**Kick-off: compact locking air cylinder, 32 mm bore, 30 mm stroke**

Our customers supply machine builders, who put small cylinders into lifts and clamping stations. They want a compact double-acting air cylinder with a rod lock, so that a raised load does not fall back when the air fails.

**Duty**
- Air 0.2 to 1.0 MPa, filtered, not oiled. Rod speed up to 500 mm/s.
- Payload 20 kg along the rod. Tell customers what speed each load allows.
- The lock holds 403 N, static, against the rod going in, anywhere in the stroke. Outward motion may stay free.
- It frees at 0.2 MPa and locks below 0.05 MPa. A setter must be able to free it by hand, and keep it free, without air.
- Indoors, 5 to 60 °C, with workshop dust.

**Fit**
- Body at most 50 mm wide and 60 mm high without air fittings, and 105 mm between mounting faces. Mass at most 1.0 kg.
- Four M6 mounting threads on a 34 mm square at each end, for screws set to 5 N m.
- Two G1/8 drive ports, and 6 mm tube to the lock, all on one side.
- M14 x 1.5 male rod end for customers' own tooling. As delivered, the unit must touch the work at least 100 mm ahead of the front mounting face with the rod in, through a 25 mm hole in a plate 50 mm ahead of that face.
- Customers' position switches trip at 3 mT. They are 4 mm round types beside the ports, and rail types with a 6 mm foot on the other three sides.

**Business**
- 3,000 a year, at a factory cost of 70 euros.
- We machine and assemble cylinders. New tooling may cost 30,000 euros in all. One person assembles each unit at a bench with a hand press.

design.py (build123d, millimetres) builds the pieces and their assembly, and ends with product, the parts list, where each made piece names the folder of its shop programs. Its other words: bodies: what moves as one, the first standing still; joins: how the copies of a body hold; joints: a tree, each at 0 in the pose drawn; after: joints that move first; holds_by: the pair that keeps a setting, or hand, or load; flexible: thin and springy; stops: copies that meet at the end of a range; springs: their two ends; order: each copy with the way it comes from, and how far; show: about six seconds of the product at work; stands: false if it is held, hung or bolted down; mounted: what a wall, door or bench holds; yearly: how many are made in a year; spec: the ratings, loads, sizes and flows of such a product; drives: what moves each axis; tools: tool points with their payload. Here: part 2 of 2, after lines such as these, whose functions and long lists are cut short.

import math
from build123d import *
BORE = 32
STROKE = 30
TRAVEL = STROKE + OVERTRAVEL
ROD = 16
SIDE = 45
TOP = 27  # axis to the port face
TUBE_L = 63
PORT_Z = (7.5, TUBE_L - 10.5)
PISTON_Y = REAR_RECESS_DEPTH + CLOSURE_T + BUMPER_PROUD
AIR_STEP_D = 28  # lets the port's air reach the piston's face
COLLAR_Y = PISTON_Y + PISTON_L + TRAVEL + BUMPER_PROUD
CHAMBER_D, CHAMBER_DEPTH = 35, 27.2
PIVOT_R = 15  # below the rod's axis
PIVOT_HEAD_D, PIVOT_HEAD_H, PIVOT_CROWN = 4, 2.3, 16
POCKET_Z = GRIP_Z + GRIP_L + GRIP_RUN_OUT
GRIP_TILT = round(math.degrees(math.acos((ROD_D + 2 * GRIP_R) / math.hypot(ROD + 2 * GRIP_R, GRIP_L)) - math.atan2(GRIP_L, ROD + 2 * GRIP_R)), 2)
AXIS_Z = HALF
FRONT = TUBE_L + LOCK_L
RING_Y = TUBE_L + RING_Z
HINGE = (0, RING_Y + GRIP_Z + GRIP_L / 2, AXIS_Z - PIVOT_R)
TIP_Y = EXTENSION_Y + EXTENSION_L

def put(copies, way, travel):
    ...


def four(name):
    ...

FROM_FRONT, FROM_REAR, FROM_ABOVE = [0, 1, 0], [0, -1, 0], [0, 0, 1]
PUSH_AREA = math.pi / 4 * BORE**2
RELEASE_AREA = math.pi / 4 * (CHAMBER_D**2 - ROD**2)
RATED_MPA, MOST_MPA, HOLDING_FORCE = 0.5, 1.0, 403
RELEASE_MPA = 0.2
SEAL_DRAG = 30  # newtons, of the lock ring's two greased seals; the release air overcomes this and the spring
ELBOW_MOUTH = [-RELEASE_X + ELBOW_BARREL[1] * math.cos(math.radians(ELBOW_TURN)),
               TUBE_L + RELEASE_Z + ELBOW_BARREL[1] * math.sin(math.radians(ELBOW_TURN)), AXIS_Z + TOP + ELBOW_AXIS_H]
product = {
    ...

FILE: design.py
    # The lock is one-way: with the release port vented, the rod can still be driven out, but not in
    # The ring also floats forward onto its stop, the round rod can spin, and the elbow swivels on its stud; none is listed as a joint
    "joints": [
        {"name": "release", "type": "hinge", "on": "frame", "moves": "lock ring", "at": list(HINGE), "axis": [-1, 0, 0], "range": [0, GRIP_TILT],
         "holds_by": "load"},  # the stroke's brake: release air squares the ring, and the spring tilts it back
        {"name": "stroke", "type": "slide", "on": "frame", "moves": "rod", "at": [0, FRONT, AXIS_Z], "axis": [0, 1, 0], "range": [0, TRAVEL],
         "after": {"release": GRIP_TILT}},
    ],
    "stops": [
        {"joint": "stroke", "at": 0, "between": ["Piston-1", "Bumper-1"]},
        {"joint": "stroke", "at": TRAVEL, "between": ["Piston-1", "Bumper-2"]},
        {"joint": "release", "at": 0, "between": ["Lock ring-1", "Piston rod-1"]},
        {"joint": "release", "at": GRIP_TILT, "between": ["Lock ring-1", "Lock body-1"]},
    ],
    "springs": [{"copy": "Brake spring-1", "from": ["frame", [0, TUBE_L + CHAMBER_DEPTH, AXIS_Z]], "to": ["lock ring", [0, RING_Y + POCKET_Z, AXIS_Z]]}],
    # Air is the only supply, 0.2 to 1.0 MPa: the rear G1/8 port extends, the front one retracts, and the M5 elbow frees the lock.
    # There are no cables or boards; the user's switches slide into the grooves and sense the piston's magnet.
    # The bumpers limit load and speed together: 1.8 kg may meet them at 500 mm/s, and the full 20 kg, throttled, at 165 mm/s.
    "drives": [
        {"joint": "stroke", "by": ["Cylinder tube-1", "Piston-1"], "rated": round(RATED_MPA * PUSH_AREA), "peak": round(MOST_MPA * PUSH_AREA), "speed": 500, "brake": True},
    ],
    "tools": [{"on": "Extension-1", "at": [0, TIP_Y, AXIS_Z], "payload_kg": 20}],  # lifted or held along the axis; side loads need an outside guide
    "order": [
        {"put": ["Cylinder tube-1"]},
        {"group": "closure", "steps": [{"put": ["Rear closure-1"]}, put("Closure gasket-1", FROM_FRONT, 8), put("Bumper-1", FROM_FRONT, 8)]},
        put("@closure", FROM_FRONT, 70),
        put(four("Sleeve nut"), FROM_REAR, 40),
        {"group": "piston", "steps": [
            {"put": ["Piston rod-1"]}, put("Piston gasket-1", FROM_REAR, 20), put("Piston-1", FROM_REAR, 25),
            put("Wear ring-1", FROM_REAR, 20), put("Magnet-1", FROM_REAR, 15), put("Piston seal-1", FROM_REAR, 12)]},
        put("@piston", FROM_FRONT, 70),
        {"group": "collar", "steps": [
            {"put": ["Intermediate collar-1"]}, put("Rod seal-1", FROM_REAR, 12), put("Rod seal-2", FROM_FRONT, 12),
            put("Tube gasket-1", FROM_REAR, 12), put("Lock gasket-1", FROM_FRONT, 8), put("Bumper-2", FROM_REAR, 8), put("Thrust washer-1", FROM_FRONT, 8)]},
        put("@collar", FROM_FRONT, 80),
        {"group": "ring", "steps": [
            {"put": ["Lock ring-1"]}, put("Pivot-1", [0, -math.cos(math.radians(GRIP_TILT)), -math.sin(math.radians(GRIP_TILT))], 8),
            put("Rod seal-3", FROM_REAR, 10), put("Lock ring seal-1", FROM_REAR, 14)]},
        # The tube stands rod up. The ring goes down the rod, square and unloaded, until its pivot rests on the thrust washer.
        put("@ring", FROM_FRONT, 60),
        put("Brake spring-1", FROM_FRONT, 55),
        {"group": "lock", "steps": [
            {"put": ["Lock body-1"]}, put("Rod bush-1", FROM_REAR, 35), put("Guide pin-1", FROM_REAR, 35), put("Scraper-1", FROM_FRONT, 10)]},
        # Guided by its bush, the lock body is pressed down against the spring, and is held there while the tie rods go in.
        put("@lock", FROM_FRONT, 70),
        put(four("Tie rod"), FROM_FRONT, 55),
        put("Dust cover-1", FROM_ABOVE, 10),
        put("Spring washer-1", FROM_ABOVE, 10),
        put("Cover screw-1", FROM_ABOVE, 12),
        put(["Elbow washer-1", "Elbow stud-1", "Elbow body-1", "Elbow grip ring-1", "Elbow button-1"], FROM_ABOVE, 12),
        put("Rod nut-1", FROM_FRONT, 30),
        {"group": "extension", "steps": [{"put": ["Extension-1"]}, put("Tip band-1", FROM_FRONT, 12)]},
        put("@extension", FROM_FRONT, 25),
    ],
    "show": [
        {"move": {"release": GRIP_TILT}, "seconds": 0.4},
        {"move": {"stroke": TRAVEL}, "seconds": 1.2},
        {"move": {"release": 0}, "seconds": 0.6},
        {"move": {"release": GRIP_TILT}, "seconds": 0.4},
        {"move": {"stroke": STROKE / 2}, "seconds": 0.8},
        {"move": {"release": 0}, "seconds": 0.6},
        {"move": {"release": GRIP_TILT}, "seconds": 0.4},
        {"move": {"stroke": 0}, "seconds": 0.8},
        {"move": {"release": 0}, "seconds": 0.6},
    ],
    "stands": False,
    "mounted": ["Cylinder tube-1", *four("Sleeve nut")],  # bolted by its rear face; the front threads serve as well
    "spec": {
        "size": [SIDE, TIP_Y, None],
        "grams": 900,
        "mates": [["Cylinder tube-1", "G1/8"], ["Piston rod-1", "M14x1.5"], ["Lock body-1", "M5"], ["Sleeve nut-1", "M6"], ["Tie rod-1", "M6"]],
        "flows": [
            {"of": "air", "bar": 10 * MOST_MPA, "in": [0, PORT_Z[0], AXIS_Z + TOP - 1], "out": [0, PISTON_Y, AXIS_Z - (BORE + AIR_STEP_D) / 4], "bore": 2},
            {"of": "air", "bar": 10 * MOST_MPA, "in": [0, PORT_Z[1], AXIS_Z + TOP - 1], "out": [0, COLLAR_Y - STROKE / 2, AXIS_Z - (BORE + ROD) / 4], "bore": 2},
            {"of": "air", "bar": 10 * MOST_MPA, "in": ELBOW_MOUTH, "out": [ROD / 2, RING_Y - PIVOT_HEAD_H / 2, AXIS_Z - ROD * 0.7], "bore": 1},
        ],
        # The stroke is worked at up to 70 % of its theoretical force.
        "work": [{"drive": "stroke", "by": "fluid", "out": "stroke", "travel": STROKE, "newtons": round(0.7 * RATED_MPA * PUSH_AREA), "rated": round(RATED_MPA * PUSH_AREA)},
                 {"drive": "release", "by": "fluid", "out": "release", "travel": GRIP_TILT, "newtons": SEAL_DRAG * PIVOT_R,
                  "rated": round(RELEASE_MPA * RELEASE_AREA * PIVOT_R)}],
        "loads": [{"in": "Cylinder tube-1", "bar": 10 * MOST_MPA}, {"in": "Lock body-1", "bar": 10 * MOST_MPA},
                  {"on": "Extension-1", "newtons": HOLDING_FORCE, "way": FROM_REAR, "at": [0, TIP_Y, AXIS_Z]}],
    },
}
